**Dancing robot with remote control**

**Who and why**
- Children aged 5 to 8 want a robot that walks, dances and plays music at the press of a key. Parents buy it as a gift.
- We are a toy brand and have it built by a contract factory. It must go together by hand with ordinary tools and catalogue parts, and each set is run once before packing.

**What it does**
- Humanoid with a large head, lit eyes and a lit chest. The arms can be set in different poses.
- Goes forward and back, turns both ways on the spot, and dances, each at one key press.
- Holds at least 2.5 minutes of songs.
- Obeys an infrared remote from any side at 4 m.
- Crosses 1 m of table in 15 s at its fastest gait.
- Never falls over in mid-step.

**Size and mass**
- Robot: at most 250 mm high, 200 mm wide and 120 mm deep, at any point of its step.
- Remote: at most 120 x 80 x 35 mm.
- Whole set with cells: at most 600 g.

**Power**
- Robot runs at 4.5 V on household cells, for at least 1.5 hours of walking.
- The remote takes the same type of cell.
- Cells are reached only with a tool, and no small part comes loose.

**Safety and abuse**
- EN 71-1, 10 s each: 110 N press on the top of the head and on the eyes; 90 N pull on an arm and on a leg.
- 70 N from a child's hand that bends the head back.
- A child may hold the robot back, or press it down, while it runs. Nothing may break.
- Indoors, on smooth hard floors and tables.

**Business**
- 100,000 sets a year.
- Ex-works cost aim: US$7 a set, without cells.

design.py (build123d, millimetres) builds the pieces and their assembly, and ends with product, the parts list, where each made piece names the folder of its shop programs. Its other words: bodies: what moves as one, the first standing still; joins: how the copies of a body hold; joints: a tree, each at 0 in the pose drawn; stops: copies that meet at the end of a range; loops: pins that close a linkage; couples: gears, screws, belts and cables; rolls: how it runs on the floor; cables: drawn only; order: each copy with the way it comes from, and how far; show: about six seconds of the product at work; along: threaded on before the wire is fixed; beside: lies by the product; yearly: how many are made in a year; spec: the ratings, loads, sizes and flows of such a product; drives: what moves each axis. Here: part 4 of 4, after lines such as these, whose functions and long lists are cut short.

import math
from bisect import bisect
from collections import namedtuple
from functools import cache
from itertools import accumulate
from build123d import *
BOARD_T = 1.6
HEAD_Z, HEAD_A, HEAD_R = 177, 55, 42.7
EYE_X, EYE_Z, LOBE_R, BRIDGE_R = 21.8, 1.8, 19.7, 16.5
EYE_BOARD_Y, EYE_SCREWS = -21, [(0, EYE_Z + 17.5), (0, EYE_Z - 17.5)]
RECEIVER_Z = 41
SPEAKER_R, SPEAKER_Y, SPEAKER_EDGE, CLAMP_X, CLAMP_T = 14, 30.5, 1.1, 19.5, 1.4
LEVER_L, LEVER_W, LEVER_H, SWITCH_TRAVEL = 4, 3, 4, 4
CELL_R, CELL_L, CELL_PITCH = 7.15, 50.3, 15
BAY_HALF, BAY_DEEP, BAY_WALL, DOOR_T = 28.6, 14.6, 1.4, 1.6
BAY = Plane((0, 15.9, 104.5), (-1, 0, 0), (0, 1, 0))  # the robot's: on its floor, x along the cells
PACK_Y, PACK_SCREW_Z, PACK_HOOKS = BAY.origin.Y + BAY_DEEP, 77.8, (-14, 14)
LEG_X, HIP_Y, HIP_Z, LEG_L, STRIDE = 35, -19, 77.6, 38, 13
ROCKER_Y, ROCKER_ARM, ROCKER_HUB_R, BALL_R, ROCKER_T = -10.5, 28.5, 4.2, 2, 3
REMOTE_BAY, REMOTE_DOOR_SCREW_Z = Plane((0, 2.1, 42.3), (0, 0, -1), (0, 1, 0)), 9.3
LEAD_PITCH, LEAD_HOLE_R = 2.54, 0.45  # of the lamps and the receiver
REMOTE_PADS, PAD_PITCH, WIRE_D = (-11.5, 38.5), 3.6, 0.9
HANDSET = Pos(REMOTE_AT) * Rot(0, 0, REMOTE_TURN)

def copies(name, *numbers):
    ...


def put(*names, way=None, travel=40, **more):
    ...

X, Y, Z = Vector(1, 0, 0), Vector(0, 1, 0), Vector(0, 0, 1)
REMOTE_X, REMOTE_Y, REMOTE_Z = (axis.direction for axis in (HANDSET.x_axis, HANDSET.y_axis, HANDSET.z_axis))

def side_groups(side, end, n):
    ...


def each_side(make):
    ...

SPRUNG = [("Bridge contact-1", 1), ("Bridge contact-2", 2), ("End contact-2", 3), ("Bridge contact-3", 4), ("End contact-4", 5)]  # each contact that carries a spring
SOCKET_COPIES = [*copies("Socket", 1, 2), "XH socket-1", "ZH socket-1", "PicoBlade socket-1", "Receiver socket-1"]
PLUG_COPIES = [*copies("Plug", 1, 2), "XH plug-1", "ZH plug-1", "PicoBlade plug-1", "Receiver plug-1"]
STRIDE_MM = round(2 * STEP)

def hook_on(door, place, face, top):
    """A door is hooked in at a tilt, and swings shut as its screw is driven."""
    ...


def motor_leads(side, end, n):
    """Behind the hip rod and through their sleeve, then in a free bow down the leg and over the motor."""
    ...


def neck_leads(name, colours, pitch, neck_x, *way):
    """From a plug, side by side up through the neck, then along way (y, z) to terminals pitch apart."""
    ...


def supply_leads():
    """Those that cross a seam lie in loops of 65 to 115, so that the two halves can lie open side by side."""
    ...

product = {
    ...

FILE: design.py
    # Robot: one rail, 4.5 V from three AA cells, 0.6 A walking and 1.5 A at most. Plus runs through the power switch, which is on with its lever up and stops everything with it down,
    #   to J1 of the main board, and there through a transistor that guards against reversed cells and a 1.5 A resettable fuse.
    #   Left and right motor: the two bridges of a DRV8833 (1.5 A each), J2 and J3, two leads down each leg. There is no brake or encoder: worm and idle motor hold a foot.
    #   Speaker: a WTN6170 voice chip, which stores 170 s of songs and speech, J4, two leads.
    #   Infrared receiver: an input of the controller, J5, three leads. Eye board: transistor Q2, J6, two leads. All seven pass the neck.
    #   Plugs: J1 JST XH (3 A); J2 and J3 JST PH, 2 way, and J5 JST PH, 3 way (2 A); J4 JST ZH (1 A, for 0.5 at most); J6 Molex PicoBlade (1 A, for 0.04).
    # Remote: one rail, 3 V from two AA cells, 0.1 A in bursts, two leads to its board, which has a like guard and a 0.2 A resettable fuse.
    # All leads are 26 AWG stranded wire, good for 2 A. The dab of hot melt that relieves each soldered end is not drawn
    "cables": [
        *supply_leads(), *each_side(motor_leads),
        *neck_leads("eyes", ("black", "yellow"), PAD_PITCH, -7, (-5, 165), (EYE_BOARD_Y + 8, HEAD_Z + EYE_Z - 0.5), (EYE_BOARD_Y + BOARD_T, HEAD_Z + EYE_Z)),
        *neck_leads("speaker", ("white", "white"), 2.7, 7, (11, 160), (SPEAKER_Y - 10, HEAD_Z - 9.3), (SPEAKER_Y - 3.9, HEAD_Z - 8.9)),
        *neck_leads("receiver", ("green", "black", "red"), LEAD_PITCH, 0, (2.5, 175), (-2.8, 204), (-2.95, HEAD_Z + RECEIVER_Z - 5)),
    ],
    # Leads are threaded and soldered before their shells close; that is no step here
    "order": [
        *each_side(side_groups),
        *({"group": f"contact {k}", "steps": [put(contact), put(f"Cell spring-{k}", way=way)]} for (contact, k), way in zip(SPRUNG, (-X, X, -X, -REMOTE_Z, REMOTE_Z))),
        {"group": "main board", "steps": [put("Main board-1"), put("Red lamp-1", "Orange lamp-1", "Blue lamp-1", way=-Y), put(*SOCKET_COPIES, way=Y)]},
        {"group": "hip shaft", "steps": [put("Hip shaft-1"), put("Hip screw-1", way=X)]},
        {"group": "switch", "steps": [put("Power switch-1", "Power switch lever-1"), put("Switch cap-1", way=-X)]},
        {"group": "back", "steps": [put("Torso rear-1"), put("End contact-1", "@contact 1", "@contact 2", "@contact 3", way=Y), put("Tag sleeve-1", way=-Y), put("@switch", way=-Y)]},
        {"group": "eye board", "steps": [put("Eye board-1"), put(*copies("Eye lamp", 1, 2), way=-Y)]},
        {"group": "crown", "steps": [put("Crown panel-1"), put("Dome-1", way=-Z), put("Infrared receiver-1", way=-Z)]},
        {"group": "face", "steps": [put("Head front-1"), put("Visor-1", way=Y, travel=60), put("Eye plate-1", way=Y, travel=60), put(*copies("Eye plate screw", 1, 2, 3, 4), way=Y),
                                    put("@eye board", way=Y), put(*copies("Eye board screw", 1, 2), way=Y), put("@crown", way=Y), put(*copies("Ear", 1, 2), way=Y)]},
        {"group": "back of head", "steps": [put("Head rear-1"), put("Speaker-1", "Speaker cone-1", "Speaker gasket-1", "Speaker terminals-1", way=-Y), put("Speaker clamp-1", way=-Y), put(*copies("Speaker screw", 1, 2), way=-Y)]},
        {"group": "head", "steps": [put("@face"), put("Neck collar-1", way=Y), put("@back of head", way=Y, travel=70), put(*copies("Head screw", 1, 2, 3, 4), way=Y, travel=50)]},
        {"group": "remote board", "steps": [put("Remote board-1"), put("Indicator lamp-1", way=-REMOTE_Y), put("Infrared emitter-1", way=REMOTE_Y)]},
        {"group": "remote back", "steps": [put("Remote rear-1"), put("End contact-3", "@contact 4", "@contact 5", way=REMOTE_Y)]},
        {"group": "battery door", "steps": [put("Battery door-1"), put("Door screw-1", way=Y), put("Door clip-1", way=-X)]},
        {"group": "remote door", "steps": [put("Remote door-1"), put("Remote door screw-1", way=REMOTE_Y), put("Door clip-2", way=-REMOTE_X)]},
        {"group": "remote", "steps": [
            put("Remote front-1"), put("Key mat-1", way=REMOTE_Y), put("@remote board", way=REMOTE_Y), put(*copies("Remote board screw", 1, 2), way=REMOTE_Y), put("@remote back", way=REMOTE_Y),
            put(*copies("Remote screw", 1, 2, 3, 4), way=REMOTE_Y), put("Left grip-1", way=REMOTE_X), put("Right grip-1", way=-REMOTE_X), put(*copies("Cell", 4, 5), way=REMOTE_Y),
            hook_on("@remote door", HANDSET, REMOTE_BAY.origin.Y + BAY_DEEP, REMOTE_BAY.origin.Z + BAY_HALF)]},
        put("Torso front-1"), put("Chest lens-1", way=Y), put("Diffuser-1", way=Y), put("@main board", way=Y), put(*copies("Main board screw", 1, 2), way=Y),
        put("Rocker-1", path=[[0, ROCKER_T + 0.8, 0], [70, 0, 0]]), put("Rocker screw-1", way=Y), put("Hip rod-1", way=X, travel=70),
        put("@left leg", way=X, travel=80), put("@right leg", way=-X, travel=80), put("@hip shaft", way=X, travel=100), put("Hip screw-2", way=-X),

        put("Lead sleeve-1", path=[list(-12 * X), list(30 * Y)]), put("Lead sleeve-2", path=[list(12 * X), list(30 * Y)]),
        put("@head", way=Y, travel=80), put("@left arm", "@right arm", way=Y), put(*PLUG_COPIES, way=Y),
        put("@back", way=Y), put(*copies("Torso screw", 1, 2, 3, 4), way=Y),
        put(*copies("Cell", 1, 2, 3), way=Y), hook_on("@battery door", Location(), PACK_Y, BAY.origin.Z + 1.5 * CELL_PITCH), put("@remote", way=Z),
    ],
    "beside": ["Remote front-1", "Remote rear-1"],
    "show": [
        {"move": {"left shoulder": -120, "right shoulder": -60}, "seconds": 1},
        {"move": {"power": SWITCH_TRAVEL}, "seconds": 0.3},
        {"light": True, "seconds": 0.3},
        *({"move": {"left hip": -2 * STRIDE * (k % 2), "roll": k * STRIDE_MM}, "seconds": 0.6} for k in range(1, 5)),
        {"move": {"left hip": -STRIDE}, "seconds": 0.4},
        {"move": {"roll": 0}, "seconds": 1.2},
        {"move": {"left hip": 0}, "seconds": 0.4},
    ],
    "spec": {
        "grams": 466, "volts": 4.5,  # robot 370 with its cells, remote 96 with its cells
        # presses and pulls of EN 71-1, 10 s each, and a child's hand that bends the head back
        "loads": [{"on": "Dome-1", "newtons": 110, "way": list(-Z)}, {"on": "Visor-1", "newtons": 110, "way": list(Y), "at": [EYE_X, -40.5, HEAD_Z + EYE_Z]},
                  {"on": "Left arm front-1", "newtons": 90, "way": list(X)}, {"on": "Left leg outer-1", "newtons": 90, "way": list(-Z)},
                  {"on": "Head front-1", "newtons": 70, "way": list(Y), "at": [0, -33, HEAD_Z + 27]}],
    },
}
